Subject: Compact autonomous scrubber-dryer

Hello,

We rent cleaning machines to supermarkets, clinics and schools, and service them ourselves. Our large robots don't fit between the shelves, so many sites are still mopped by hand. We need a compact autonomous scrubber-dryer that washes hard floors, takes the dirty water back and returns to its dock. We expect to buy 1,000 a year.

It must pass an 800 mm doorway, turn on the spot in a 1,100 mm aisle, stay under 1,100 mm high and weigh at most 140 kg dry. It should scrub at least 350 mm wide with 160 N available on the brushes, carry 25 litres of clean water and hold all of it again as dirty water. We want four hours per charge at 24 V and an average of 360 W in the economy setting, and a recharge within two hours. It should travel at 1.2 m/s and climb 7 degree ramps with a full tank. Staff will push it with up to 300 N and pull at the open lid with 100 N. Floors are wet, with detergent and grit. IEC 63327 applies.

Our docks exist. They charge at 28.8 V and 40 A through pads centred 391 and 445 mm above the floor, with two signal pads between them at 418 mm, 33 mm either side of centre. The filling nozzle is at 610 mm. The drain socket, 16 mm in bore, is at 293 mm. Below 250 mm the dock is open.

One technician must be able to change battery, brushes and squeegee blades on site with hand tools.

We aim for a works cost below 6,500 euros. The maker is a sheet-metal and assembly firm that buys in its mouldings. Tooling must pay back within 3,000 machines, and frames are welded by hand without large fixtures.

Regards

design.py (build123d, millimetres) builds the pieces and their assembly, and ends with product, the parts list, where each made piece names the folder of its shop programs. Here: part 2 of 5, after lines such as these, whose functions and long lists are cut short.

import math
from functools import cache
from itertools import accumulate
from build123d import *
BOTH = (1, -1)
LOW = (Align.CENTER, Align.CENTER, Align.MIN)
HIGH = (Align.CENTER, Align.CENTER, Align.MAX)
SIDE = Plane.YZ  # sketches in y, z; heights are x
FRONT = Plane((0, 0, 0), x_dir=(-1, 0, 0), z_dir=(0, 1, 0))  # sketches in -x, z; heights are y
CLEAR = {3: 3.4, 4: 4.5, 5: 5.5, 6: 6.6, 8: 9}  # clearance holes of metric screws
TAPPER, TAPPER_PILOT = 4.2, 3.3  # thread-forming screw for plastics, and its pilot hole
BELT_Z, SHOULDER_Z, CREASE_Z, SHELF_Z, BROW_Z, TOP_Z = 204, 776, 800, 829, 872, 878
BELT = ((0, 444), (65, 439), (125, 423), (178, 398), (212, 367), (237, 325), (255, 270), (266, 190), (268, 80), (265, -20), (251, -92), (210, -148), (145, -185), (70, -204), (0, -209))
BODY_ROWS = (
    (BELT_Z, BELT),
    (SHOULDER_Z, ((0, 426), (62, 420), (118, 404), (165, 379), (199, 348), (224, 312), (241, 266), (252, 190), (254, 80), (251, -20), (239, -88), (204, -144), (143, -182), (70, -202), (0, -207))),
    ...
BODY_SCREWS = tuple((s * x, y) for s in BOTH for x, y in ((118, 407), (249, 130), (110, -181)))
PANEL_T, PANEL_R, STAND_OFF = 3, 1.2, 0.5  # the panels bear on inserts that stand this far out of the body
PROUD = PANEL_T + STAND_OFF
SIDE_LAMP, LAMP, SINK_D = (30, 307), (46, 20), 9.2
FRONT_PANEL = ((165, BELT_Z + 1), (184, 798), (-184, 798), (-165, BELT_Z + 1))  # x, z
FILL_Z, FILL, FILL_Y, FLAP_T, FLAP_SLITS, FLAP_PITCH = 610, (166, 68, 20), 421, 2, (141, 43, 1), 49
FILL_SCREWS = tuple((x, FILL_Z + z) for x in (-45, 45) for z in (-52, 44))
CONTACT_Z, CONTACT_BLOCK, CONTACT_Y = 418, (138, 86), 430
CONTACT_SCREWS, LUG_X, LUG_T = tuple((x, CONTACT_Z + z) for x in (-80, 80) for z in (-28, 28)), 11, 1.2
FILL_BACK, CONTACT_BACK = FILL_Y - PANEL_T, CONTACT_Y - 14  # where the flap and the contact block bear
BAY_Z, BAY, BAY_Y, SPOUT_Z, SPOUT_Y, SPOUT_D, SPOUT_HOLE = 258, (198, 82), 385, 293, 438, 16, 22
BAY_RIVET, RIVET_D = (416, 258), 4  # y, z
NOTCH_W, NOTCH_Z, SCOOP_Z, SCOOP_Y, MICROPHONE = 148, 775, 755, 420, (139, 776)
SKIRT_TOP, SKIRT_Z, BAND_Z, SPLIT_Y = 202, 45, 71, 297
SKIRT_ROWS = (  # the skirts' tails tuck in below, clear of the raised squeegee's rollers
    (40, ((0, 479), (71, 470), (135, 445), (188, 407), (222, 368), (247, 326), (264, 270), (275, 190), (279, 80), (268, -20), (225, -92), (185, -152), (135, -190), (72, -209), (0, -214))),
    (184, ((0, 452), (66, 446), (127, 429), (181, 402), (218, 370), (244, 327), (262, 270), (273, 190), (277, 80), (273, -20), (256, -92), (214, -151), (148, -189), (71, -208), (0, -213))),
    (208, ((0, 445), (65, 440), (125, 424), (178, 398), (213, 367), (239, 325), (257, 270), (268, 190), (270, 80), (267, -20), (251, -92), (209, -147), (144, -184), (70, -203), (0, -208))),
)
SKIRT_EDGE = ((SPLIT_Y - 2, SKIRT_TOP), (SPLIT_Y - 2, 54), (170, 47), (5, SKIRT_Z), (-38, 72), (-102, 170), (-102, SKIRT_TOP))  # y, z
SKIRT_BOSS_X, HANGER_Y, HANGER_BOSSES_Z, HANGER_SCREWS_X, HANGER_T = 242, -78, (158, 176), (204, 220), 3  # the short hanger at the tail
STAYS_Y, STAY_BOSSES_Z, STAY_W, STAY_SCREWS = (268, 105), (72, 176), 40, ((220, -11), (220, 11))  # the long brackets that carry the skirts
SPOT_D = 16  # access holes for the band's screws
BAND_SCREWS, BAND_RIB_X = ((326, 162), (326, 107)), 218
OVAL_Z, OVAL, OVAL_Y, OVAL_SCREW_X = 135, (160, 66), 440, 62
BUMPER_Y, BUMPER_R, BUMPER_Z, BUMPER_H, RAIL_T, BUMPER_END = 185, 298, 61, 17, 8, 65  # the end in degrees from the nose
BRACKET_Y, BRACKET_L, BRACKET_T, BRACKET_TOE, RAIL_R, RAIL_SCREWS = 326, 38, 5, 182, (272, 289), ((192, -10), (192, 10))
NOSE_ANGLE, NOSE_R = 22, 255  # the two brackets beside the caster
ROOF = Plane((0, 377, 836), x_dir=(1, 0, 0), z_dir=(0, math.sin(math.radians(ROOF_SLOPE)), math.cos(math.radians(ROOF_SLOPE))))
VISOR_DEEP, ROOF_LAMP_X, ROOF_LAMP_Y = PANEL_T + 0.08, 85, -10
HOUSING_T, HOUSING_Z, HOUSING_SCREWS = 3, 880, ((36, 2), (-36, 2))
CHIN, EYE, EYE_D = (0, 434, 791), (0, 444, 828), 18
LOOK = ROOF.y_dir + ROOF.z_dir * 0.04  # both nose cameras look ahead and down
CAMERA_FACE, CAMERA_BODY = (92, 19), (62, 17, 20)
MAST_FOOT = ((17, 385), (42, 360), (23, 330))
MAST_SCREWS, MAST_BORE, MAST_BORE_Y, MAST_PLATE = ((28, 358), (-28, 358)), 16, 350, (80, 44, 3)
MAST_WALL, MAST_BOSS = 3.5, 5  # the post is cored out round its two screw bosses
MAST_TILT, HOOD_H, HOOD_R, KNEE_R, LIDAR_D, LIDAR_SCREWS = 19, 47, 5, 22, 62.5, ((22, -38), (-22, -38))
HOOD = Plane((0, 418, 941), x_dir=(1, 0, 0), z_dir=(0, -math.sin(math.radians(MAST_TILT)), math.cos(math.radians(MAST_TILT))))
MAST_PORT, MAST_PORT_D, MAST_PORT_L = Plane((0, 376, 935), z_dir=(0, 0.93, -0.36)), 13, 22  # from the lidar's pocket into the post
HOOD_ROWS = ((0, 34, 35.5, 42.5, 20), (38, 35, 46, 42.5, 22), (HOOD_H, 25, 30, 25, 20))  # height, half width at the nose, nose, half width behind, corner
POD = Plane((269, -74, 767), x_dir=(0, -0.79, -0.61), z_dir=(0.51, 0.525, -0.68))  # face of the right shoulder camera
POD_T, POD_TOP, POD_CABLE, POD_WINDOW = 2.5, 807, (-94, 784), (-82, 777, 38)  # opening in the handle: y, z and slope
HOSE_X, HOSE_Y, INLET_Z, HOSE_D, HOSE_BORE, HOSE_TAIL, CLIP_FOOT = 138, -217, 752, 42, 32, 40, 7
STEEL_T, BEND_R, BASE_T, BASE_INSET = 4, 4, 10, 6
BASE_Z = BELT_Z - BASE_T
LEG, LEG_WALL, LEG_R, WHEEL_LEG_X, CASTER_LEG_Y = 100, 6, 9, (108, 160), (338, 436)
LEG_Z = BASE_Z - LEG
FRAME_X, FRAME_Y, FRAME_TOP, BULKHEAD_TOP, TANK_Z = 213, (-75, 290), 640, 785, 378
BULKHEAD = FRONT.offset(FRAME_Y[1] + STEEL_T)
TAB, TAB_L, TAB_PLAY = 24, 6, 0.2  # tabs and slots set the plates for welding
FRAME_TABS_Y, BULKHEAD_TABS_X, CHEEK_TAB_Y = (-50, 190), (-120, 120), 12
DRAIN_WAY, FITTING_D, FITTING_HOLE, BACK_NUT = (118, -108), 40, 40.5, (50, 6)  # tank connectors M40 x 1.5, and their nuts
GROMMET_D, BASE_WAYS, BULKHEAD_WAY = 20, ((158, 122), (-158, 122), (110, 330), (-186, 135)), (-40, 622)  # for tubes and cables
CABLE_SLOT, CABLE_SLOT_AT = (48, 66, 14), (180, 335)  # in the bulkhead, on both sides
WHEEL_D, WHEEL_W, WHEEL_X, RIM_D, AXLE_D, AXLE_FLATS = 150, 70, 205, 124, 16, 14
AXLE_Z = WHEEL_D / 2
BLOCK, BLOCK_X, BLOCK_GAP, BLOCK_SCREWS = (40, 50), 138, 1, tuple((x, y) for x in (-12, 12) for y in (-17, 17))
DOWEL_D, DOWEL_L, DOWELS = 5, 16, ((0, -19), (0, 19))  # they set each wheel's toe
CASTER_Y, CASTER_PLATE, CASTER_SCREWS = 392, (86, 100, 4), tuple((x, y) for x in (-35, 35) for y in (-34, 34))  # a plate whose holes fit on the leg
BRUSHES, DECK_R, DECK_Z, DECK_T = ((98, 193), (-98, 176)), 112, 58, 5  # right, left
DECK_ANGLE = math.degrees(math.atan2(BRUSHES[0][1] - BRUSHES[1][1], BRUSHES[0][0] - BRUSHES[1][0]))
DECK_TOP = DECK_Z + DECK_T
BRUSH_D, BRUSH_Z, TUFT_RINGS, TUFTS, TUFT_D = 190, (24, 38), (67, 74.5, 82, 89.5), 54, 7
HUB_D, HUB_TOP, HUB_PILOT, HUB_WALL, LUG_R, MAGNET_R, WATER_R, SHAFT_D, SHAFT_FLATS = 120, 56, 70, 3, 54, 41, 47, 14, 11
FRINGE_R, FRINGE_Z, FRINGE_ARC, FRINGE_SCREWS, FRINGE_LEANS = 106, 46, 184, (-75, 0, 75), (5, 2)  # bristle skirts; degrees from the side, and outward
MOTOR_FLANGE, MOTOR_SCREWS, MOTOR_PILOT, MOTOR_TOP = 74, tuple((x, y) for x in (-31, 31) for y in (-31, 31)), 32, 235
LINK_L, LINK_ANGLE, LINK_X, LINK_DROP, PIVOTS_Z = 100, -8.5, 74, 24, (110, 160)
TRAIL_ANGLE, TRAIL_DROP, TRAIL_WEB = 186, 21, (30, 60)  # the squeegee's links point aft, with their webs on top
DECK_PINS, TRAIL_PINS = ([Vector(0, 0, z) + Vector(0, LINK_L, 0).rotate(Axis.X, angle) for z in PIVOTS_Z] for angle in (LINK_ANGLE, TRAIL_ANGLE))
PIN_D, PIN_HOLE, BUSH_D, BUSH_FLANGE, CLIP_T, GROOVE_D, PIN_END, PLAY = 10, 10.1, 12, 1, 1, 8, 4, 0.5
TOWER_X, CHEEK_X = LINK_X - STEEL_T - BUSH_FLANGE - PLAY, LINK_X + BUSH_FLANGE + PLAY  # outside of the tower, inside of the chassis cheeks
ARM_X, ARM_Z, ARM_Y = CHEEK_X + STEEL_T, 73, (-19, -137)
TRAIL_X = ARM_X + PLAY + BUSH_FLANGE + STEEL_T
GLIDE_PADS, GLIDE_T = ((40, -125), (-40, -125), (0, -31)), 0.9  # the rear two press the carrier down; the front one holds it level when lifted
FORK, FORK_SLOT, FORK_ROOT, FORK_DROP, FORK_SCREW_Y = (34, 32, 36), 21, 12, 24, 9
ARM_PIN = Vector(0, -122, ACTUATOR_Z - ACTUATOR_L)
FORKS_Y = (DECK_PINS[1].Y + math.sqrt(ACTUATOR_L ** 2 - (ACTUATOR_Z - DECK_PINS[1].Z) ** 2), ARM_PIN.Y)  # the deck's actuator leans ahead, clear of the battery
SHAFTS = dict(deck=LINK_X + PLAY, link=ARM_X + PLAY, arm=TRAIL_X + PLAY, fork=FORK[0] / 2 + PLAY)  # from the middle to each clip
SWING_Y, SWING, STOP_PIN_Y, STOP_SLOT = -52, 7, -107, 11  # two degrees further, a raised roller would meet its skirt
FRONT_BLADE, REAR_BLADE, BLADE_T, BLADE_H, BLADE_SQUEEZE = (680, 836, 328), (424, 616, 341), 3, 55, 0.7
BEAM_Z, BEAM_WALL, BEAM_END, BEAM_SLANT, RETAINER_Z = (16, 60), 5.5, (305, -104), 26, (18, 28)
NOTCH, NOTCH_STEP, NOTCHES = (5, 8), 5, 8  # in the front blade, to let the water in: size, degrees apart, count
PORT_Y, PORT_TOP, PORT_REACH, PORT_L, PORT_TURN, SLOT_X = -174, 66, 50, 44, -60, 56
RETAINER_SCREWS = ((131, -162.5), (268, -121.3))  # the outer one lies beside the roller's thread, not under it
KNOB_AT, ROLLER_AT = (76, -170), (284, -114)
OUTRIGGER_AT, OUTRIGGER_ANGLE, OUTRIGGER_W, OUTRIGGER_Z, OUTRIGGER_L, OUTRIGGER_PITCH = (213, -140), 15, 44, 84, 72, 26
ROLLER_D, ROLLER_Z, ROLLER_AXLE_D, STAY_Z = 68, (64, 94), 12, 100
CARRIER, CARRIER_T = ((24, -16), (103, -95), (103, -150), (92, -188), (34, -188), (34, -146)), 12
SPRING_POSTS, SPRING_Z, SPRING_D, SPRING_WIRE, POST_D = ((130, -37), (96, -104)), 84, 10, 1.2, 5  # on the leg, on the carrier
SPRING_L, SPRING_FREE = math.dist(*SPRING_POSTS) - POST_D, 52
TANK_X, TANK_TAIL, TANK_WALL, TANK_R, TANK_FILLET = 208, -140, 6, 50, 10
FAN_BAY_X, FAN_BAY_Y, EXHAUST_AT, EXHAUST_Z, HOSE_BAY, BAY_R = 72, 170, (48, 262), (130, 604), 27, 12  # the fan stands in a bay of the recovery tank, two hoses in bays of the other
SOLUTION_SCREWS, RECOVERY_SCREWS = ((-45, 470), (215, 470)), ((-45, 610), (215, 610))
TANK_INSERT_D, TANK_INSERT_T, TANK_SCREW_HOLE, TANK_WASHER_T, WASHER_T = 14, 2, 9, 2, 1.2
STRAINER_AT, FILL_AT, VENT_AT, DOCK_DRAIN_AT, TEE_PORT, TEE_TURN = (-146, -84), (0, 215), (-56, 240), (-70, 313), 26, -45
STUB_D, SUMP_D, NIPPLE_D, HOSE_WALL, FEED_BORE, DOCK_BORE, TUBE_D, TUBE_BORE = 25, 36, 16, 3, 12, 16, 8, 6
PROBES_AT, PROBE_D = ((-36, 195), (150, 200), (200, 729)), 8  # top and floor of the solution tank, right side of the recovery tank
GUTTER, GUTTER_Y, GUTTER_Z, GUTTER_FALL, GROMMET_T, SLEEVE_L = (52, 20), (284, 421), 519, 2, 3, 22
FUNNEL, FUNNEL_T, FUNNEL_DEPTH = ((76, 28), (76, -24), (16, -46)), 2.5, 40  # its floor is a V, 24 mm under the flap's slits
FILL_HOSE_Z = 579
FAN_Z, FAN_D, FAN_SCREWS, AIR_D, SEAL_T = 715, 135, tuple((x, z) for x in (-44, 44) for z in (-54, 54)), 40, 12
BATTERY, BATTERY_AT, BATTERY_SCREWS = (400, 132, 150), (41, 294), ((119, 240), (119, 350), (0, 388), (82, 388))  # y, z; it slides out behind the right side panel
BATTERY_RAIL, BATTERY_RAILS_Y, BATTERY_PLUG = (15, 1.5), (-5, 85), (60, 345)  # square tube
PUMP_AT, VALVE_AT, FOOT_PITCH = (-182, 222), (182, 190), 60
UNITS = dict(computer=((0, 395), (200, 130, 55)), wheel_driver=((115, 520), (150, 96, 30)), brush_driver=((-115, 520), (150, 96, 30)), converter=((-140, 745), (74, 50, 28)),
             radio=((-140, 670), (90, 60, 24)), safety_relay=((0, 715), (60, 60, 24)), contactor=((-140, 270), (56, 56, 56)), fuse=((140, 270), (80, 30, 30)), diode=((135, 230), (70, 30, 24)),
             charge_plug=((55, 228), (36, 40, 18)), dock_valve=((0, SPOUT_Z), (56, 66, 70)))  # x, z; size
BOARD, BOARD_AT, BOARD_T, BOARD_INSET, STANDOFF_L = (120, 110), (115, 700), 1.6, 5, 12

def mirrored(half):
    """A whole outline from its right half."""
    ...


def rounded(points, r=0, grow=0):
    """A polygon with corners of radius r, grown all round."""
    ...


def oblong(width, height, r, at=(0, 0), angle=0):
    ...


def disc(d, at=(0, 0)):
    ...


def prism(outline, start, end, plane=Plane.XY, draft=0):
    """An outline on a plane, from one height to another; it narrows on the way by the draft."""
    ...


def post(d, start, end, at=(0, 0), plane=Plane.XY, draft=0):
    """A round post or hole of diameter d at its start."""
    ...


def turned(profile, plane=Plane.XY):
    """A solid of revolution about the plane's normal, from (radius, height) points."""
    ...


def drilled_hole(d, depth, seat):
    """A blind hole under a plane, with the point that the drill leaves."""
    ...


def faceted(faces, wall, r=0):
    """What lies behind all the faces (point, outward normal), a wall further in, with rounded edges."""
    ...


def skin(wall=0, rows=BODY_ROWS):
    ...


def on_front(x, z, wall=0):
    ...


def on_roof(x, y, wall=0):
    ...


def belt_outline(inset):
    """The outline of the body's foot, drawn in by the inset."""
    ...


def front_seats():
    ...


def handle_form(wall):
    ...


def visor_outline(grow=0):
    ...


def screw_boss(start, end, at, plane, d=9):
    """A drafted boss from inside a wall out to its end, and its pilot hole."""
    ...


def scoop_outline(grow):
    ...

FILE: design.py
@cache
def front_form(wall):
    """All that lies behind the face of the front panel, or a wall further in."""
    pockets = ((oblong(FILL[0] + 2 * wall, FILL[1] + 2 * wall, FILL[2] + wall, (0, FILL_Z)), FILL_Y), (oblong(BAY[0] - 4 + 2 * wall, BAY[1] - 4 + 2 * wall, 4 + wall, (0, BAY_Z)), BAY_Y),
               (oblong(SPOUT_HOLE + 2 + 2 * wall, SPOUT_HOLE + 2 + 2 * wall, 3 + wall, (0, SPOUT_Z)), BAY_Y), (scoop_outline(wall), SCOOP_Y))
    with BuildPart() as form:
        add(skin(wall - PROUD, ((BELT_Z - 60, BELT), *BODY_ROWS[:3], (CREASE_Z + 60, BODY_ROWS[2][1]))))
        add([prism(outline, floor - wall, 460, FRONT, draft=-2) for outline, floor in pockets], mode=Mode.SUBTRACT)
    return form.part


def funnel_outline(grow=0):
    """The mouth of the fill funnel, about the middle of the port."""
    return rounded(mirrored(FUNNEL), 16, grow)


def flap_rib():
    """Under the fill port, it presses the flap on to the V of the funnel."""
    seat = ahead(FILL_BACK, [(0, FILL_Z)])[0]
    rib = prism(funnel_outline(FUNNEL_T), 0, 22, seat, draft=-0.6).cut(prism(funnel_outline(0.5), 0, 22, seat, draft=0.6))
    return rib & front_form(PANEL_T - 1)


def bay_seats():
    """On the side walls of the bay, which have 2 degrees of draft."""
    (y, z), lean = BAY_RIVET, math.tan(math.radians(2))
    return [Plane((s * (BAY[0] / 2 - 2 + lean * (y - BAY_Y)), y, z), x_dir=(0, 0, 1), z_dir=(-s, lean, 0)) for s in BOTH]


def make_front_panel(drilled=True):
    with BuildPart() as panel:
        add(prism(rounded(FRONT_PANEL, 3), 300, 460, FRONT))
        add(front_form(0), mode=Mode.INTERSECT)
        add(front_form(PANEL_T), mode=Mode.SUBTRACT)
        bosses = [screw_boss(on_front(x, z, -2).origin.Y, back, (-x, z), FRONT) for spots, back in ((FILL_SCREWS, FILL_BACK - FLAP_T + 0.4), (CONTACT_SCREWS, CONTACT_BACK)) for x, z in spots]
        add([flap_rib(), *(boss for boss, _ in bosses)])
        add([pilot for _, pilot in bosses], mode=Mode.SUBTRACT)
        with BuildSketch(FRONT.offset(350)):
            add(oblong(FILL[0] - 8, FILL[1] - 8, FILL[2] - 4, (0, FILL_Z)))
            add(oblong(CONTACT_BLOCK[0] + 1, CONTACT_BLOCK[1] + 1, 6.5, (0, CONTACT_Z)))
            add(oblong(NOTCH_W, 60, 3, (0, NOTCH_Z + 30)))
            add(disc(SPOUT_HOLE, (0, SPOUT_Z)))
            for s in BOTH:
                add(oblong(10, 5, 2.5, (s * MICROPHONE[0], MICROPHONE[1])))
        extrude(amount=120, mode=Mode.SUBTRACT)
        if drilled:
            add([post(CLEAR[4], 2, -6, plane=seat) for seat in front_seats()] + [post(RIVET_D, 1, -PANEL_T - 1, plane=seat) for seat in bay_seats()], mode=Mode.SUBTRACT)
    return panel.part


def oval_outline(grow):
    with BuildSketch() as oval:
        add(oblong(OVAL[0] + 2 * grow, OVAL[1] + 2 * grow, 28 + grow, (0, OVAL_Z)))
        add(oblong(32 - 2 * grow, 44 - 2 * grow, 3, (0, OVAL_Z + 38)), mode=Mode.SUBTRACT)
        fillet(oval.vertices().filter_by_position(Axis.X, -17, 17).group_by(Axis.Y)[-1], 2)
    return oval.sketch


@cache
def band_form(wall):
    with BuildPart() as form:
        add(skin(wall, SKIRT_ROWS))
        for y, grow in ((OVAL_Y - wall, 0), (OVAL_Y + 40, 2)):
            with BuildSketch(FRONT.offset(y)):
                add(oval_outline(0.9 * wall + grow))
        loft(ruled=True, mode=Mode.SUBTRACT)
    return form.part


def band_rib(side):
    """The rib inside each end of the band, which is screwed to its bracket."""
    (y, top), (_, low) = BAND_SCREWS
    section = rounded([(side * (BAND_RIB_X + x), y + dy) for x, dy in ((0.35, -14), (2.8, -14), (3.6, 60), (-0.4, 60))])
    return prism(section, low - 14, top + 14) & skin(PANEL_T / 3, SKIRT_ROWS)


def make_band(drilled=True):
    with BuildPart() as band:
        with Locations((0, SPLIT_Y, BAND_Z)):
            Box(600, 200, SKIRT_TOP - BAND_Z, align=(Align.CENTER, Align.MIN, Align.MIN))
        add(band_form(0), mode=Mode.INTERSECT)
        add(band_form(PANEL_T), mode=Mode.SUBTRACT)
        add([band_rib(s) for s in BOTH])
        bosses = [screw_boss(OVAL_Y - 1, OVAL_Y - 11, (s * OVAL_SCREW_X, OVAL_Z), FRONT, 8)[0] for s in BOTH]
        add(bosses)
        add([post(TAPPER_PILOT + 0.1, OVAL_Y + 1, OVAL_Y - 12, (s * OVAL_SCREW_X, OVAL_Z), FRONT, draft=0.6) for s in BOTH], mode=Mode.SUBTRACT)
        add(prism(oblong(78, 24, 4, (0, OVAL_Z - 2)), OVAL_Y - 6, OVAL_Y + 1, FRONT), mode=Mode.SUBTRACT)
        for s in BOTH * drilled:
            for at in BAND_SCREWS:
                add([post(SPOT_D, s * (BAND_RIB_X + 8), s * 280, at, SIDE), post(CLEAR[5], s * (BAND_RIB_X - 3), s * (BAND_RIB_X + 6), at, SIDE)], mode=Mode.SUBTRACT)
    return band.part


def skirt_bosses():
    return [(HANGER_Y, z) for z in HANGER_BOSSES_Z] + [(y, z) for y in STAYS_Y for z in STAY_BOSSES_Z]


@cache
def make_skirt_right():
    with BuildPart() as skirt:
        with BuildSketch(SIDE.offset(200)) as edge:
            add(rounded(SKIRT_EDGE))
            fillet([v for v in edge.vertices() if v.Y < SKIRT_TOP - 1 and v.X < SPLIT_Y - 9], 35)
        extrude(amount=100)
        add(skin(0, SKIRT_ROWS), mode=Mode.INTERSECT)
        add(skin(PANEL_T, SKIRT_ROWS), mode=Mode.SUBTRACT)
        add([post(8.5, SKIRT_BOSS_X, 290, at, SIDE, draft=-1) & skin(1, SKIRT_ROWS) for at in skirt_bosses()])
        add([post(TAPPER_PILOT + 0.1, SKIRT_BOSS_X, 290, at, SIDE, draft=0.55) & skin(PANEL_T - 0.4, SKIRT_ROWS) for at in skirt_bosses()], mode=Mode.SUBTRACT)
    return skirt.part


def make_skirt_left():
    return mirror(make_skirt_right(), Plane.YZ)


# ---------------------------------------------------------------- roof, mast and shoulder cameras


def roof_lamp_seat(side):
    seat = on_roof(side * ROOF_LAMP_X, ROOF_LAMP_Y)
    return Plane(seat.origin, x_dir=Vector(1, 0, 0).cross(seat.z_dir), z_dir=seat.z_dir)


def make_visor():
    with BuildPart() as visor:
        add(prism(visor_outline(), -45, 20, ROOF))
        add(skin(0), mode=Mode.INTERSECT)
        add(skin(PANEL_T), mode=Mode.SUBTRACT)
        add([prism(oblong(LAMP[1] + 0.8, LAMP[0] + 0.5, LAMP[1], (s * (ROOF_LAMP_X - 0.2), ROOF_LAMP_Y)), -20, 20, ROOF) for s in BOTH], mode=Mode.SUBTRACT)
        add(prism(rounded(mirrored([(20, -42), (20, 22), (40, 22), (40, 70)]), 4), -20, 20, ROOF), mode=Mode.SUBTRACT)
        add([post(CLEAR[4], -20, 20, at, ROOF) for at in HOUSING_SCREWS], mode=Mode.SUBTRACT)
    return visor.part


@cache
def housing_form(wall):
    under = (ROOF.from_local_coords((0, 0, -40)), -ROOF.z_dir)
    with BuildPart() as form:
        add(faceted([((0, 350, HOUSING_Z), (0, 0, 1)), ((0, 387, HOUSING_Z), (0, 0.83, 0.56)), (CHIN, LOOK), ((0, 327, HOUSING_Z), (0, -0.7, 0.72)), under,
                     *(((s * 50, 326, TOP_Z), (s * 0.9, 0.045, 0.24)) for s in BOTH)], wall, 3))
        add(faceted([((0, 387, HOUSING_Z - 3), (0, 0.49, 0.87)), (EYE, LOOK), ((0, 383, HOUSING_Z - 1), -ROOF.y_dir), (ROOF.from_local_coords((0, 0, -5)), -ROOF.z_dir),
                     *(((s * 14, 452, 841), (s * 0.925, 0.21, 0.32)) for s in BOTH)], wall, 2))
    return form.part


def look_seat(point, way=ROOF.y_dir):
    return Plane(point, x_dir=(1, 0, 0), z_dir=way)


def housing_windows(out=1):
    """The openings of the depth camera and the colour camera."""
    return [prism(oblong(CAMERA_FACE[0] + 0.4, CAMERA_FACE[1] + 0.6, 7.2), -HOUSING_T - 0.6, out, look_seat(CHIN)), post(EYE_D + 0.6, -HOUSING_T - 0.6, out, plane=look_seat(EYE))]


def housing_holes():
    return [(Plane((*at, HOUSING_Z)), d) for d, at in ((MAST_BORE, (0, MAST_BORE_Y)), *((CLEAR[5], at) for at in MAST_SCREWS))]


def make_sensor_housing(drilled=True):
    with BuildPart() as housing:
        add(housing_form(0))
        add(housing_form(HOUSING_T), mode=Mode.SUBTRACT)
        add([post(7, -12, 40, at, ROOF, draft=-0.6) & housing_form(1) for at in HOUSING_SCREWS])
        add(skin(-0.2), mode=Mode.SUBTRACT)
        split(bisect_by=Plane.XY.offset(NOTCH_Z + 1), keep=Keep.TOP)
        add([post(TAPPER_PILOT + 0.2, -10, 40, at, ROOF, draft=0.55) & housing_form(HOUSING_T - 0.4) for at in HOUSING_SCREWS], mode=Mode.SUBTRACT)
        add(housing_windows(), mode=Mode.SUBTRACT)
        if drilled:
            add([post(d, 1, -HOUSING_T - 1, plane=seat) for seat, d in housing_holes()], mode=Mode.SUBTRACT)
    return housing.part


def make_mast_plate():
    """Under the top of the sensor housing, it spreads a knock on the mast, and keeps clear of the lidar's cable."""
    with BuildPart() as plate:
        with BuildSketch():
            add(oblong(*MAST_PLATE[:2], 6, (0, MAST_SCREWS[0][1])))
            add([oblong(MAST_BORE + 12, 44, 12, (0, MAST_BORE_Y - 8)), *holes(CLEAR[5], MAST_SCREWS)], mode=Mode.SUBTRACT)
        extrude(amount=MAST_PLATE[2])
    return plate.part


def lidar_pocket():
    with BuildSketch() as pocket:
        Circle(LIDAR_D / 2 + 0.5)
        add(oblong(20, 40, 4, (0, -28)))
    return prism(pocket.sketch, -1, HOOD_H - 8, HOOD)


@cache
def mast_form():
    (front, nose), (half, waist), (rear, tail) = MAST_FOOT
    crown = [(y, HOOD.origin.Z + (HOOD_H + 0.5 - HOOD.z_dir.Y * (y - HOOD.origin.Y)) / HOOD.z_dir.Z) for y in (tail, 500)]
    with BuildPart() as mast:
        for z, nose_half, nose_y, rear_half, r in HOOD_ROWS:
            with BuildSketch(HOOD.offset(z)) as row:
                add(rounded(mirrored([(nose_half, nose_y), (rear_half + 0.06 * 60, -120)])))
                fillet(row.vertices().group_by(Axis.Y)[-1], r)
        loft(ruled=True)
        fillet([edge for edge in mast.edges() if abs(HOOD.z_dir.dot(edge % 0)) < 0.01 and HOOD.to_local_coords(edge @ 0).Z > 1 and edge.center().Y > tail], HOOD_R)
        add(faceted([((0, waist, HOUSING_Z), (0, 0, -1)), (HOOD.from_local_coords((0, 0, 6)), HOOD.z_dir), ((0, nose, HOUSING_Z), (0, 0.95, 0.31)), ((0, 300, 0), (0, -1, 0)),
                     *(((s * front, nose, HOUSING_Z), (s * 0.7, 0.7, -0.09)) for s in BOTH), *(((s * (half - 0.5), 0, 0), (s, 0, 0)) for s in BOTH)], 0))
        add(prism(rounded([(tail, CREASE_Z), *crown, (500, CREASE_Z)], KNEE_R), -60, 60, SIDE), mode=Mode.INTERSECT)
        for s in BOTH:
            split(bisect_by=Plane((s * rear, tail, 0), z_dir=(s * (waist - tail), rear - half, 0)), keep=Keep.BOTTOM)
    return mast.part


def mast_core():
    """The hollow of the post, which reaches up into the hood. It opens in the foot, and is drawn the same way as the lidar's pocket."""
    (front, nose), (half, waist), (rear, tail) = MAST_FOOT
    walls = [((0, nose, HOUSING_Z), HOOD.y_dir), ((0, tail, 0), (0, -1, 0)), ((0, tail, 948), (0, -0.87, 0.5)), (HOOD.from_local_coords((0, 0, HOOD_ROWS[1][0])), HOOD.z_dir),
             *(((s * front, nose, HOUSING_Z), HOOD.y_dir + (s * 0.9, 0, 0)) for s in BOTH), *(((s * (half - 0.5), 0, 0), (s, 0, 0)) for s in BOTH),
             *(((s * rear, tail, 0), (s * (waist - tail), rear - half, 0)) for s in BOTH)]
    threads = [HOOD.to_local_coords(Vector(x, y, HOUSING_Z)) for x, y in MAST_SCREWS]
    with BuildPart() as core:
        add(faceted(walls, MAST_WALL, MAST_WALL + 2))
        split(bisect_by=Plane.XY.offset(HOUSING_Z), keep=Keep.TOP)
        add([prism(oblong(40, 40, MAST_BOSS, (at.X + math.copysign(20 - MAST_BOSS, at.X), at.Y + 20 - MAST_BOSS)), -90, HOOD_H, HOOD) for at in threads], mode=Mode.SUBTRACT)
    return core.part


def make_mast(drilled=True):
    with BuildPart() as mast:
        add(mast_form())
        add([lidar_pocket(), mast_core()], mode=Mode.SUBTRACT)
        if drilled:
            add(drilled_hole(MAST_PORT_D, MAST_PORT_L, MAST_PORT), mode=Mode.SUBTRACT)
            add([*(post(5, HOUSING_Z, HOUSING_Z + 16, at) for at in MAST_SCREWS), *(post(4, 0, 12, at, HOOD) for at in LIDAR_SCREWS)], mode=Mode.SUBTRACT)
    return mast.part


@cache
def pod_form(wall):
    faces = (((0, 0, 0), (0, 0, 1)), ((0, -19, 0), (0, -0.975, -0.22)), ((-57, -19, 0), (-0.89, -0.38, -0.25)), ((57, -19, 0), (0.98, -0.1, 0.15)), ((0, 20, 0), (0, 0.45, 0.89)))
    return faceted([*((POD.from_local_coords(p), POD.from_local_coords(n) - POD.origin) for p, n in faces), ((228 - 2 * wall, 0, 0), (-1, 0, 0)), ((285, 0, POD_TOP), (0.1, 0, 1))], wall, 4)


@cache
def pod_seat(more=0):
    """The shoulder on which the right pod lies."""
    with BuildPart() as seat:
        add(skin(-0.4 - more))
        add(handle_form(-0.06 - more))
    return seat.part


def pod_window():
    return POD, oblong(CAMERA_FACE[0] + 0.4, CAMERA_FACE[1] + 0.4, 7.2), -POD_T - 0.3, 1


@cache
def make_pod_right(routed=True):
    plane, outline, inner, outer = pod_window()
    with BuildPart() as pod:
        add(pod_form(0))
        add(pod_form(POD_T), mode=Mode.SUBTRACT)
        add(pod_seat(), mode=Mode.SUBTRACT)
        if routed:
            add(prism(outline, inner, outer, plane), mode=Mode.SUBTRACT)
    return pod.part


def make_pod_left(routed=True):
    return mirror(make_pod_right(routed), Plane.YZ)


# ---------------------------------------------------------------- chassis


def folded(points, t):
    """The section of a bent sheet: its face runs through the points, and the metal lies to the left."""
    points = [Vector(p) for p in points]
    normals = [Vector(0, 0, 1).cross(b - a).normalized() for a, b in zip(points, points[1:])]
    back = [p + (a + b) * (t / (1 + a.dot(b))) for p, a, b in zip(points, normals[:1] + normals, normals + normals[-1:])]
    with BuildSketch() as section:
        add(rounded([tuple(p)[:2] for p in points + back[::-1]]))
        for k, (a, b) in enumerate(zip(normals, normals[1:]), 1):
            inner, outer = (back[k], points[k]) if a.cross(b).Z > 0 else (points[k], back[k])
            for corner, r in ((inner, max(BEND_R, t)), (outer, max(BEND_R, t) + t)):
                fillet(section.vertices().sort_by_distance(corner)[0], r)
    return section.sketch


def both_sides(spots):
    return [(s * x, y) for s in BOTH for x, y in spots]


def shifted(spots, at):
    return [(x + at[0], y + at[1]) for x, y in spots]


def holes(d, spots):
    return [disc(d, at) for at in spots]


def foot_screws(at):
    return shifted([(0, s * FOOT_PITCH / 2) for s in BOTH], at)


def strainer_screws():
    return shifted([(s * 0.7 * FOOT_PITCH / 2, s * 0.7 * FOOT_PITCH / 2) for s in BOTH], STRAINER_AT)


def hanger_screws():
    return both_sides([(x, HANGER_Y) for x in HANGER_SCREWS_X])


def stay_screws():
    return both_sides([spot for y in STAYS_Y for spot in shifted(STAY_SCREWS, (0, y))])


def tab(at, across=False):
    """A tab that stands out to each side of a plate's edge, which runs along x, or across it."""
    with BuildSketch() as sketch:
        with Locations(at):
            Rectangle(TAB, 2 * TAB_L, rotation=90 * across)
    return sketch.sketch


def tab_slot(at, width, across=False):
    with BuildSketch() as sketch:
        with Locations(at):
            Rectangle(TAB + TAB_PLAY, width, rotation=90 * across)
    return sketch.sketch


def base_slots():
    """As wide as the laser needs: each tab lies against one side, and the rest takes its plug weld."""
    inset = BASE_T / 2 - TAB_PLAY / 2
    along_y = [(FRAME_X + STEEL_T - inset, y) for y in FRAME_TABS_Y] + [(CHEEK_X + inset, CHEEK_TAB_Y)]
    return [tab_slot(at, BASE_T, True) for at in both_sides(along_y)] + [tab_slot((x, BULKHEAD.origin.Y - inset), BASE_T) for x in BULKHEAD_TABS_X]


def make_base_plate():
    with BuildPart() as base:
        with BuildSketch(Plane.XY.offset(BASE_Z)):
            add(belt_outline(BASE_INSET))
            with BuildSketch(mode=Mode.SUBTRACT):  # for the brush motors, both actuators, the exhaust and the gutter's drips
                add([oblong(292, 130, 30, (0, 190.5)), oblong(92, 70, 10, (20, DECK_PINS[1].Y + 10)), oblong(92, 52, 10, (-20, ARM_PIN.Y)), oblong(100, 62, 10, (22, 256))])
            add([disc(FITTING_HOLE, DRAIN_WAY), *holes(GROMMET_D, [*BASE_WAYS, STRAINER_AT]), *base_slots()], mode=Mode.SUBTRACT)
            add(holes(CLEAR[5], [*BODY_SCREWS, *foot_screws(PUMP_AT), *foot_screws(VALVE_AT)]) + holes(5, hanger_screws() + stay_screws() + strainer_screws()), mode=Mode.SUBTRACT)
        extrude(amount=BASE_T)
    return base.part

def make_battery_rail():
    side, wall = BATTERY_RAIL
    with BuildPart() as rail:
        with BuildSketch(SIDE):
            add(oblong(side, side, 2 * wall, (0, side / 2)))
            add(oblong(side - 2 * wall, side - 2 * wall, wall, (0, side / 2)), mode=Mode.SUBTRACT)
        extrude(amount=FRAME_X - 1, both=True)
    return rail.part


def leg(length, spots):
    """A leg of square tube along x, on its underside, with its threads and any dowel holes there."""
    with BuildPart() as tube:
        with BuildSketch(SIDE):
            add(oblong(LEG, LEG, LEG_R, (0, LEG / 2)))
            add(oblong(LEG - 2 * LEG_WALL, LEG - 2 * LEG_WALL, LEG_R - LEG_WALL, (0, LEG / 2)), mode=Mode.SUBTRACT)
        extrude(amount=length / 2, both=True)
        add([post(d, 0, LEG_WALL, at) for d, at in spots], mode=Mode.SUBTRACT)
    return tube.part


def leg_dowels():
    return shifted(DOWELS, (BLOCK_X - sum(WHEEL_LEG_X) / 2, 0))


def make_wheel_leg():
    """It has the spring's thread on both sides of the axle, to serve left and right."""
    middle, (x, y) = sum(WHEEL_LEG_X) / 2, SPRING_POSTS[0]
    return leg(WHEEL_LEG_X[1] - WHEEL_LEG_X[0], [*((6, at) for at in shifted(BLOCK_SCREWS, (BLOCK_X - middle, 0))), *((5, (x - middle, s * y)) for s in BOTH), *((DOWEL_D, at) for at in leg_dowels())])


def make_caster_leg():
    return leg(CASTER_LEG_Y[1] - CASTER_LEG_Y[0], [(6, (y + CASTER_Y - sum(CASTER_LEG_Y) / 2, x)) for x, y in CASTER_SCREWS])


def make_pivot_cheek():
    """Hangs under the base, and carries the shafts of all four links."""
    with BuildPart() as cheek:
        with BuildSketch(SIDE) as outline:
            add(rounded([(40, BASE_Z), (13, PIVOTS_Z[0] - 14), (-13, PIVOTS_Z[0] - 14), (-22, BASE_Z)]))
            fillet(outline.vertices().group_by(Axis.Y)[0], 12)
            add(tab((CHEEK_TAB_Y, BASE_Z)))
            add(holes(PIN_HOLE, [(0, z) for z in PIVOTS_Z]), mode=Mode.SUBTRACT)
        extrude(amount=STEEL_T)
    return cheek.part


def make_frame_side():
    rear, front = FRAME_Y
    with BuildPart() as side:
        with BuildSketch(SIDE) as outline:
            add(rounded([(rear, BELT_Z), (front, BELT_Z), (front, FRAME_TOP), (rear, FRAME_TOP)]))
            fillet(outline.vertices().sort_by_distance((rear, FRAME_TOP))[0], 20)
            add([tab((y, BELT_Z)) for y in FRAME_TABS_Y])
            add([oblong(BATTERY[1] + 4, BATTERY[2] + 4, 4, BATTERY_AT), oblong(120, 120, 20, (200, 295)), oblong(190, 120, 20, (85, 490))], mode=Mode.SUBTRACT)
            add([tab_slot((y, TANK_Z - STEEL_T / 2), STEEL_T + TAB_PLAY) for y in FRAME_TABS_Y], mode=Mode.SUBTRACT)
            add(holes(TANK_SCREW_HOLE, SOLUTION_SCREWS + RECOVERY_SCREWS) + holes(5, BATTERY_SCREWS), mode=Mode.SUBTRACT)
        extrude(amount=STEEL_T)
    return side.part


def fork_screws():
    return [(0, y + s * FORK_SCREW_Y) for y in FORKS_Y for s in BOTH]


def make_shelf():
    with BuildPart() as shelf:
        with BuildSketch(Plane.XY.offset(TANK_Z)):
            add(rounded(mirrored([(FRAME_X, FRAME_Y[1]), (FRAME_X, FRAME_Y[0] - 20), (FRAME_X - 45, TANK_TAIL)])))
            inset = TAB_L - STEEL_T  # the tabs end flush with the plates
            add([tab(at, True) for at in both_sides([(FRAME_X - inset, y) for y in FRAME_TABS_Y])] + [tab((x, FRAME_Y[1] - inset)) for x in BULKHEAD_TABS_X])
            add([*holes(28, [STRAINER_AT, PROBES_AT[1]]), *holes(HOSE_D, [DRAIN_WAY, EXHAUST_AT]), oblong(36, 24, 4, (0, FRAME_Y[1]))], mode=Mode.SUBTRACT)
        extrude(amount=-STEEL_T)
        with Locations(*((*at, TANK_Z) for at in fork_screws())):
            CounterSinkHole(CLEAR[4] / 2, 4.5, counter_sink_angle=90)
    return shelf.part


def unit_screws(name):
    """The M4 screws of a unit on the bulkhead, about its middle."""
    width, height, _ = UNITS[name][1]
    return [(s * (width / 2 + 6), z) for s in BOTH for z in ((-height / 2 + 10, height / 2 - 10) if height > 90 else (0,))]


def board_holes():
    return [(a * (BOARD[0] / 2 - BOARD_INSET), b * (BOARD[1] / 2 - BOARD_INSET)) for a in BOTH for b in BOTH]


def make_bulkhead():
    half = FRAME_X + STEEL_T
    with BuildPart() as bulkhead:
        with BuildSketch(Plane.XZ.offset(-FRAME_Y[1])):
            add(rounded(mirrored([(half, BELT_Z), (half, FRAME_TOP + 20), (half - 24, BULKHEAD_TOP)])))
            add([tab((x, BELT_Z)) for x in BULKHEAD_TABS_X])
            add([tab_slot((x, TANK_Z - STEEL_T / 2), STEEL_T + TAB_PLAY) for x in BULKHEAD_TABS_X], mode=Mode.SUBTRACT)
            add([disc(HOSE_D, (FILL_AT[0], FILL_HOSE_Z)), disc(DOCK_BORE + 12, DOCK_DRAIN_AT), disc(GROMMET_D, BULKHEAD_WAY)], mode=Mode.SUBTRACT)
            with Locations((0, GUTTER_Z + GUTTER[1] / 2)):
                Rectangle(GUTTER[0] + TAB_PLAY, GUTTER[1] + 2 * TAB_PLAY, mode=Mode.SUBTRACT)
            add([oblong(*CABLE_SLOT, at) for at in both_sides([CABLE_SLOT_AT])], mode=Mode.SUBTRACT)
            add(holes(4, [at for name, (middle, _) in UNITS.items() for at in shifted(unit_screws(name), middle)]), mode=Mode.SUBTRACT)
            add(holes(4.2, shifted(board_holes(), BOARD_AT)) + holes(CLEAR[5], shifted(FAN_SCREWS, (0, FAN_Z))), mode=Mode.SUBTRACT)
        extrude(amount=-STEEL_T)
    return bulkhead.part


def make_drip_shield():
    """A gutter under funnel and fill hose: it leads drips between the drivers, through the bulkhead and to the floor.."""
    (width, height), (rear, front) = GUTTER, (y - BULKHEAD.origin.Y for y in GUTTER_Y)
    with BuildPart() as shield:
        with BuildSketch(Plane.XZ.offset(-front)):
            add(folded([(-width / 2, height), (-width / 2, 0), (width / 2, 0), (width / 2, height)], STEEL_T))
        extrude(amount=front - rear)
    return shield.part


def bracket_seats():
    """Two brackets stand at the ends of the bumper, and two beside the caster."""
    return [*(Pos(0, BRACKET_Y) * Rot(0, 0, turn) for turn in (0, 180)), *(Pos(0, BUMPER_Y) * Rot(0, 0, 90 - s * NOSE_ANGLE) * Pos(NOSE_R - BAND_RIB_X) for s in BOTH)]


def rail_screws():
    return [tuple((seat * Pos(*at)).position)[:2] for seat in bracket_seats() for at in RAIL_SCREWS]


def make_band_bracket():
    """Carries the bumper rail and, at the sides, the ends of the lower band."""
    low = BUMPER_Z + RAIL_T / 2
    with BuildPart() as bracket:
        add(prism(folded([(BRACKET_TOE, low), (BAND_RIB_X, low), (BAND_RIB_X, BASE_Z)], BRACKET_T), -BRACKET_L / 2, BRACKET_L / 2, Plane.XZ))
        add([post(5, low, low + BRACKET_T, at) for at in RAIL_SCREWS], mode=Mode.SUBTRACT)
        add([post(5, BAND_RIB_X - BRACKET_T, BAND_RIB_X, (y - BRACKET_Y, z), SIDE) for y, z in BAND_SCREWS], mode=Mode.SUBTRACT)
    return bracket.part


def ring_sector(inner, outer, angle, at=(0, 0), turn=90):
    """Part of a ring, which reaches the angle to each side of a direction."""
    with BuildSketch() as sector:
        with BuildLine():
            arcs = [CenterArc(at, r, turn - angle, 2 * angle) for r in (inner, outer)]
            for end in (0, 1):
                Line(arcs[0] @ end, arcs[1] @ end)
        make_face()
    return sector.sketch


def make_bumper_rail():
    with BuildPart() as rail:
        with BuildSketch(Plane.XY.offset(BUMPER_Z - RAIL_T / 2)):
            add([oblong(80, BRACKET_L, 4, (BRACKET_TOE + 40, 0)).moved(seat) for seat in bracket_seats()])
            add(disc(2 * RAIL_R[1] - 10, (0, BUMPER_Y)), mode=Mode.INTERSECT)
            add(ring_sector(*RAIL_R, BUMPER_END, (0, BUMPER_Y)))
            add(holes(CLEAR[5], rail_screws()), mode=Mode.SUBTRACT)
        extrude(amount=RAIL_T)
    return rail.part


def hanger(t, width, screws, bosses_z):
    """An angle under the base plate, to which a skirt is screwed from inside."""
    with BuildPart() as angle:
        add(prism(folded([(SKIRT_BOSS_X, bosses_z[0] - 9), (SKIRT_BOSS_X, BASE_Z), (HANGER_SCREWS_X[0] - 9, BASE_Z)], t), -width / 2, width / 2, Plane.XZ))
        add([post(CLEAR[5], BASE_Z - t, BASE_Z, at) for at in screws] + [post(CLEAR[4], SKIRT_BOSS_X - t, SKIRT_BOSS_X, (0, z), SIDE) for z in bosses_z], mode=Mode.SUBTRACT)
    return angle.part


def make_skirt_hanger():
    return hanger(HANGER_T, 22, [(x, 0) for x in HANGER_SCREWS_X], HANGER_BOSSES_Z)


def make_skirt_stay():
    return hanger(STEEL_T, STAY_W, STAY_SCREWS, STAY_BOSSES_Z)


def make_axle_block():
    """One of a pair that squeezes the flats of a wheel's shaft; z = 0 is the shaft's middle."""
    with BuildPart() as block:
        with BuildSketch(Plane.XY.offset(BLOCK_GAP / 2)):
            Rectangle(*BLOCK)
            add(holes(CLEAR[6], BLOCK_SCREWS) + holes(DOWEL_D + 0.02, DOWELS), mode=Mode.SUBTRACT)
        extrude(amount=LEG_Z - AXLE_Z - BLOCK_GAP / 2)
        Box(BLOCK[0], AXLE_D + 0.1, AXLE_FLATS, mode=Mode.SUBTRACT)
    return block.part


# ---------------------------------------------------------------- brush deck and lifts


def polar(r, angle, at=(0, 0)):
    return at[0] + r * math.cos(math.radians(angle)), at[1] + r * math.sin(math.radians(angle))


def fringe_screws():
    return [polar(FRINGE_R, DECK_ANGLE + turn + angle, at) for at, turn in zip(BRUSHES, (0, 180)) for angle in FRINGE_SCREWS]


def nozzles():
    return [polar(WATER_R, 90, at) for at in BRUSHES]


def make_deck_plate():
    with BuildPart() as deck:
        with BuildSketch(Plane.XY.offset(DECK_Z)):
            add(oblong(math.dist(*BRUSHES) + 2 * DECK_R, 2 * DECK_R, DECK_R, (0, (BRUSHES[0][1] + BRUSHES[1][1]) / 2), DECK_ANGLE))
            add(holes(MOTOR_PILOT, BRUSHES) + holes(CLEAR[4], fringe_screws()), mode=Mode.SUBTRACT)
            add(holes(5, [*nozzles(), *(spot for at in BRUSHES for spot in shifted(MOTOR_SCREWS, at))]), mode=Mode.SUBTRACT)
        extrude(amount=DECK_T)
    return deck.part


def channel(half, bottom, cheek, bore, spots):
    """A U of sheet across x: its cheeks have that outline in y, z, and bores in line."""
    box = cheek.bounding_box()
    with BuildPart() as bent:
        add(prism(folded([(-half, box.max.Y + 1), (-half, bottom), (half, bottom), (half, box.max.Y + 1)], STEEL_T), -box.max.X - 1, -box.min.X + 1, Plane.XZ))
        add(prism(cheek, -half - 1, half + 1, SIDE), mode=Mode.INTERSECT)
        add([post(d, -half, half, at, SIDE) for d, at in zip(bore, spots)], mode=Mode.SUBTRACT)
    return bent.part


def cheek_outline(span, bottom, corners, r):
    """Square through the bend, then out to rounded corners."""
    above = bottom + STEEL_T + BEND_R + 1
    with BuildSketch() as cheek:
        add(rounded([(span[0], above), (span[0], bottom), (span[1], bottom), (span[1], above), *corners]))
        fillet([cheek.vertices().sort_by_distance((*corner, 0))[0] for corner in corners], r)
    return cheek.sketch


def make_deck_tower():
    y, top = DECK_PINS[1].Y, DECK_PINS[1].Z + 11.5
    cheek = cheek_outline((y - 18, y + 22), DECK_TOP, [(y + 13, top), (y - 13, top)], 11)
    return channel(TOWER_X, DECK_TOP, cheek, (PIN_HOLE, PIN_HOLE), [(pin.Y, pin.Z) for pin in DECK_PINS])


def link(half, web, drop):
    """Its origin is the chassis pivot."""
    cheek = cheek_outline(web, -drop, [(LINK_L + 12, -12), (LINK_L + 12, 12), (-12, 12), (-12, -12)], 11)
    return channel(half, -drop, cheek, (BUSH_D, BUSH_D), [(0, 0), (LINK_L, 0)])


def make_lift_link():
    return link(LINK_X, (24, LINK_L - 30), LINK_DROP)


def make_trail_link():
    return link(TRAIL_X, TRAIL_WEB, TRAIL_DROP)


def make_squeegee_arm():
    """It stays level on its links, so that the curved blades lie over evenly from tip to tip."""
    (front, rear), (low, high) = ARM_Y, TRAIL_PINS
    cheek = cheek_outline((rear, front), ARM_Z, [(front, low.Z - 5), (low.Y + 15, low.Z), (high.Y + 13, high.Z + 11.5), (high.Y - 13, high.Z + 11.5), (rear, ARM_PIN.Z + 10)], 11)
    reach = SWING_Y - STOP_PIN_Y
    sweep_angle = SWING - math.degrees((STOP_SLOT - HEADS["ISO4762"][6][0] - 0.2) / 2 / reach)
    with BuildPart() as arm:
        add(channel(ARM_X, ARM_Z, cheek, [PIN_HOLE] * 3, [(pin.Y, pin.Z) for pin in (low, high, ARM_PIN)]))
        with BuildSketch(Plane.XY.offset(ARM_Z)):
            add([disc(8.2, (0, SWING_Y)), *holes(BUSH_D, GLIDE_PADS)])
            SlotArc(Edge.make_circle(reach, Plane((0, SWING_Y, 0)), 270 - sweep_angle, 270 + sweep_angle), STOP_SLOT)  # its ends stop the swing
        extrude(amount=STEEL_T, mode=Mode.SUBTRACT)
    return arm.part


def shaft_profile(half):
    """A plain shaft with grooves for DIN 6799 clips, `half` from its middle."""
    r, end, outer = PIN_D / 2, half + CLIP_T + PIN_END, half + CLIP_T + 0.1
    side = [(r, half), (GROOVE_D / 2, half), (GROOVE_D / 2, outer), (r, outer), (r, end - 0.8), (r - 0.8, end), (0, end)]
    return [*((x, -z) for x, z in side[::-1]), *side]


def make_shaft(kind):
    return turned(shaft_profile(SHAFTS[kind]))


def make_actuator_fork():
    """Its origin is the middle of the pin."""
    width, depth, height = FORK
    with BuildPart() as fork:
        with Locations((0, 0, FORK_DROP)):
            Box(width, depth, height, align=HIGH)
        with Locations((0, 0, FORK_DROP - FORK_ROOT)):
            Box(FORK_SLOT, depth, height, align=HIGH, mode=Mode.SUBTRACT)
        add([post(PIN_HOLE, -width, width, plane=SIDE), *(post(4, FORK_DROP - FORK_ROOT, FORK_DROP, (0, s * FORK_SCREW_Y)) for s in BOTH)], mode=Mode.SUBTRACT)
    return fork.part


def shaft_section(play=0):
    """The gear motor's shaft with its two flats."""
    with BuildSketch() as section:
        Circle(SHAFT_D / 2 + play)
        Rectangle(SHAFT_FLATS + 2 * play, 2 * SHAFT_D, mode=Mode.INTERSECT)
    return section.sketch


def magnet_pockets():
    return [post(10.1, BRUSH_Z[1], BRUSH_Z[1] + 3, polar(MAGNET_R, angle)) for angle in range(0, 360, 90)]


def make_brush_hub():
    """Lugs drive the brush, magnets carry it, and the trough leads the water down to it."""
    seat, top = BRUSH_Z[1], BRUSH_Z[1] + 4
    with BuildPart() as hub:
        add([post(HUB_D, seat, HUB_TOP - 1, draft=1), post(HUB_PILOT - 0.4, seat, seat - 9, draft=2)])
        add([post(HUB_D - 2 * HUB_WALL - 1, top, HUB_TOP, draft=-1), post(HUB_PILOT - 2 * HUB_WALL - 1, seat, seat - 9, draft=-1)], mode=Mode.SUBTRACT)
        add([post(SHAFT_D + 9, top, HUB_TOP, draft=1), post(SHAFT_D + 4, seat, seat - 2, draft=1)])
        add([prism(oblong(4, 14, 1.5, polar(LUG_R, angle), angle), seat, seat - 8, draft=1) for angle in range(45, 360, 90)])
        add([post(14, top, top + 1.5, polar(MAGNET_R, angle), draft=2) for angle in range(0, 360, 90)])
        add([prism(shaft_section(0.02), seat + 1, HUB_TOP, draft=-0.55), post(CLEAR[6], seat - 2, seat + 1)], mode=Mode.SUBTRACT)
        add(magnet_pockets(), mode=Mode.SUBTRACT)
        slots = [ring_sector(22, 27, 13, turn=angle) for angle in range(0, 360, 45)] + holes(6, [polar(LUG_R - 2, angle) for angle in range(22, 360, 90)])
        add([prism(slot, seat, top, draft=-1) for slot in slots], mode=Mode.SUBTRACT)
    return hub.part


# ---------------------------------------------------------------- squeegee


def between_blades(grow, end=0):
    """The plan between the middles of the two blades, grown across them, and drawn in at the ends."""
    with BuildSketch() as plan:
        add(disc(2 * (REAR_BLADE[1] + grow), (0, REAR_BLADE[0])))
        add(disc(2 * (FRONT_BLADE[1] - grow), (0, FRONT_BLADE[0])), mode=Mode.SUBTRACT)
        add(rounded(mirrored([polar(reach, 90 + BEAM_SLANT, (BEAM_END[0] - end, BEAM_END[1])) for reach in (60, -140)])), mode=Mode.INTERSECT)
    return plan.sketch


def outrigger_seat(side):
    return Location((side * OUTRIGGER_AT[0], OUTRIGGER_AT[1], 0), side * OUTRIGGER_ANGLE)


def on_outrigger(side, x, y, z):
    return (outrigger_seat(side) * Pos(side * x, y, z)).position


def outrigger_feet():
    return [tuple(on_outrigger(1, s * OUTRIGGER_PITCH / 2, 0, 0))[:2] for s in (-1, 1)]


def retainer_screws():
    return both_sides([*RETAINER_SCREWS, outrigger_feet()[0]])


def beam_threads():
    """Size and place of the threads in the top of the beam."""
    return [*((8, at) for at in both_sides([KNOB_AT, ROLLER_AT])), *((6, at) for at in both_sides(outrigger_feet()))]


def beam_channel():
    """The hollow for the blades, and the cored port above it."""
    return prism(between_blades(BLADE_T / 2 + 0.2, -20), BEAM_Z[0], BLADE_H, draft=1), post(STUB_D - 3, BLADE_H, PORT_TOP, (0, PORT_Y), draft=2)


def make_beam(drilled=True):
    (low, top), gap = BEAM_Z, -BLADE_T / 2 - 0.1
    with BuildPart() as beam:
        add(prism(between_blades(BLADE_T / 2 + BEAM_WALL - 0.3), low, top, draft=1))
        add(beam_channel()[0], mode=Mode.SUBTRACT)
        inside = prism(between_blades(gap), BLADE_H, RETAINER_Z[1], draft=1)
        bosses = [post(14, BLADE_H, RETAINER_Z[1], at, draft=2) for at in retainer_screws()] + [post(2 * d, BLADE_H, BLADE_H - 14, at, draft=2) for d, at in beam_threads()]
        dams = [prism(oblong(6, 60, 1, (s * (SLOT_X + 5), PORT_Y)), BLADE_H, RETAINER_Z[1], draft=1.5) for s in BOTH]
        add([boss & inside for boss in bosses + dams])
        add(post(STUB_D + 11, top, PORT_TOP, (0, PORT_Y), draft=3))
        add(beam_channel()[1], mode=Mode.SUBTRACT)
        if drilled:
            add(post(STUB_D, BLADE_H, PORT_TOP, (0, PORT_Y)), mode=Mode.SUBTRACT)
            add([post(d, top, BLADE_H - 14, at) for d, at in beam_threads()] + [post(6, RETAINER_Z[1], RETAINER_Z[1] + 18, at) for at in retainer_screws()], mode=Mode.SUBTRACT)
    return beam.part


def make_retainer():
    """Drawn up between the blades, it squeezes them against the walls of the beam."""
    with BuildPart() as retainer:
        with BuildSketch(Plane.XY.offset(RETAINER_Z[0])):
            add(between_blades(BLADE_SQUEEZE - BLADE_T / 2, 3))
            add(oblong(2 * SLOT_X, 15, 4, (0, PORT_Y + 1)), mode=Mode.SUBTRACT)
        extrude(amount=RETAINER_Z[1] - RETAINER_Z[0])
        with Locations(*(Plane((*at, RETAINER_Z[0]), z_dir=(0, 0, -1)) for at in retainer_screws())):
            CounterSinkHole(CLEAR[6] / 2, 6.75, counter_sink_angle=90)
    return retainer.part


def blade_angle(blade):
    return math.degrees(math.asin(blade[2] / blade[1]))


def blade(arc):
    y, r, _ = arc
    return prism(ring_sector(r - BLADE_T / 2, r + BLADE_T / 2, blade_angle(arc), (0, y), 270), 0, BLADE_H)


def make_rear_blade():
    return blade(REAR_BLADE)


def notch_angles():
    return [(k - (NOTCHES - 1) / 2) * NOTCH_STEP for k in range(NOTCHES)]


def make_front_blade():
    y, r, _ = FRONT_BLADE
    with BuildPart() as front:
        add(blade(FRONT_BLADE))
        with Locations(*(Location(polar(r, 270 + angle, (0, y)), angle) for angle in notch_angles())):
            Box(NOTCH[0], 4 * BLADE_T, NOTCH[1], align=LOW, mode=Mode.SUBTRACT)
    return front.part


def carrier_holes():
    return [(BUSH_D, (0, SWING_Y)), (6, (0, STOP_PIN_Y)), *((5, at) for at in both_sides(SPRING_POSTS[1:]))]


def make_carrier(drilled=True):
    """Open slots let the beam come off to the rear when its knobs are loosened."""
    low, top = BEAM_Z[1], BEAM_Z[1] + CARRIER_T
    pockets = [rounded([(s * x, y) for x, y in corners], 3.5) for s in BOTH
               for corners in (((36, -38), (88, -91), (88, -136), (76, -136), (28, -82)), ((21, -87), (67, -136), (44, -136), (14, -105), (5, -92)), ((11, -118), (33, -136), (4, -136)))]
    with BuildPart() as carrier:
        with BuildSketch() as outline:
            add(rounded(mirrored(CARRIER), 9))
            add([oblong(8.6, 48, 4.3, (s * KNOB_AT[0], KNOB_AT[1] - 19.7)) for s in BOTH], mode=Mode.SUBTRACT)
        add(prism(outline.sketch, top, low, draft=2), mode=Mode.REPLACE)
        add([prism(pocket, low + 7, low, draft=-3) for pocket in pockets], mode=Mode.SUBTRACT)
        if drilled:
            add([post(d, low, top, at) for d, at in carrier_holes()], mode=Mode.SUBTRACT)
    return carrier.part


def make_outrigger():
    """Carries a caster behind the beam; a nut under it and a knob above set how far the blades lie over."""
    foot, riser = BEAM_Z[1], -24
    with BuildPart() as outrigger:
        add(prism(folded([(-OUTRIGGER_L - 17, OUTRIGGER_Z), (riser - STEEL_T, OUTRIGGER_Z), (riser - STEEL_T, foot), (12, foot)], STEEL_T), -OUTRIGGER_W / 2, OUTRIGGER_W / 2, SIDE))
        fillet(outrigger.edges().filter_by(Axis.Z).group_by(Axis.Y)[0], 16)
        add([post(CLEAR[8], OUTRIGGER_Z, OUTRIGGER_Z + STEEL_T, (0, -OUTRIGGER_L)), *(post(CLEAR[6], foot, foot + STEEL_T, (s * OUTRIGGER_PITCH / 2, 0)) for s in BOTH)], mode=Mode.SUBTRACT)
    return outrigger.part


def stay_way(side):
    """From the post on an outrigger to the axle of its roller."""
    return Vector(side * ROLLER_AT[0], ROLLER_AT[1], 0) - on_outrigger(side, OUTRIGGER_PITCH / 2, 0, 0)


def make_roller_stay():
    length = stay_way(1).length
    with BuildPart() as stay:
        with BuildSketch():
            add(oblong(length + 22, 22, 11, (length / 2, 0)))
            add([disc(CLEAR[6]), disc(CLEAR[8], (length, 0))], mode=Mode.SUBTRACT)
        extrude(amount=STEEL_T)
    return stay.part


def roller_profile():
    r, bore, (low, top) = ROLLER_D / 2, ROLLER_AXLE_D / 2, ROLLER_Z
    return [(bore, low), (r - 3, low), (r, low + 7), (r, top - 9), (r - 1, top - 8), (r - 2, top - 3), (r - 6, top), (12, top), (12, STAY_Z - 0.4), (bore, STAY_Z - 0.4)]


def make_roller():
    return turned(roller_profile())


def roller_axle_profile():
    """An M8 thread at each end, with a relief at its shoulder."""
    r, foot, collar = ROLLER_AXLE_D / 2 - 0.1, BEAM_Z[1], ROLLER_Z[0]
    return [(0, foot - 13), (3.2, foot - 13), (4, foot - 12.2), (4, foot - 2), (3.1, foot - 2), (3.1, foot), (9, foot), (9, collar), (r, collar), (r, STAY_Z - 0.5), (r - 0.5, STAY_Z),
            (3.1, STAY_Z), (3.1, STAY_Z + 2), (4, STAY_Z + 2), (4, STAY_Z + 18.2), (3.2, STAY_Z + 19), (0, STAY_Z + 19)]


def make_roller_axle():
    return turned(roller_axle_profile())


def spring_ends(side):
    (a, b) = (Vector(side * x, y, SPRING_Z) for x, y in SPRING_POSTS)
    way = (b - a).normalized()
    return a + way * (POST_D / 2), b - way * (POST_D / 2)


def make_centring_spring():
    with BuildPart() as spring:
        with BuildSketch():
            Circle(SPRING_D / 2)
            Circle(SPRING_D / 2 - SPRING_WIRE, mode=Mode.SUBTRACT)
        extrude(amount=SPRING_L)
    return spring.part
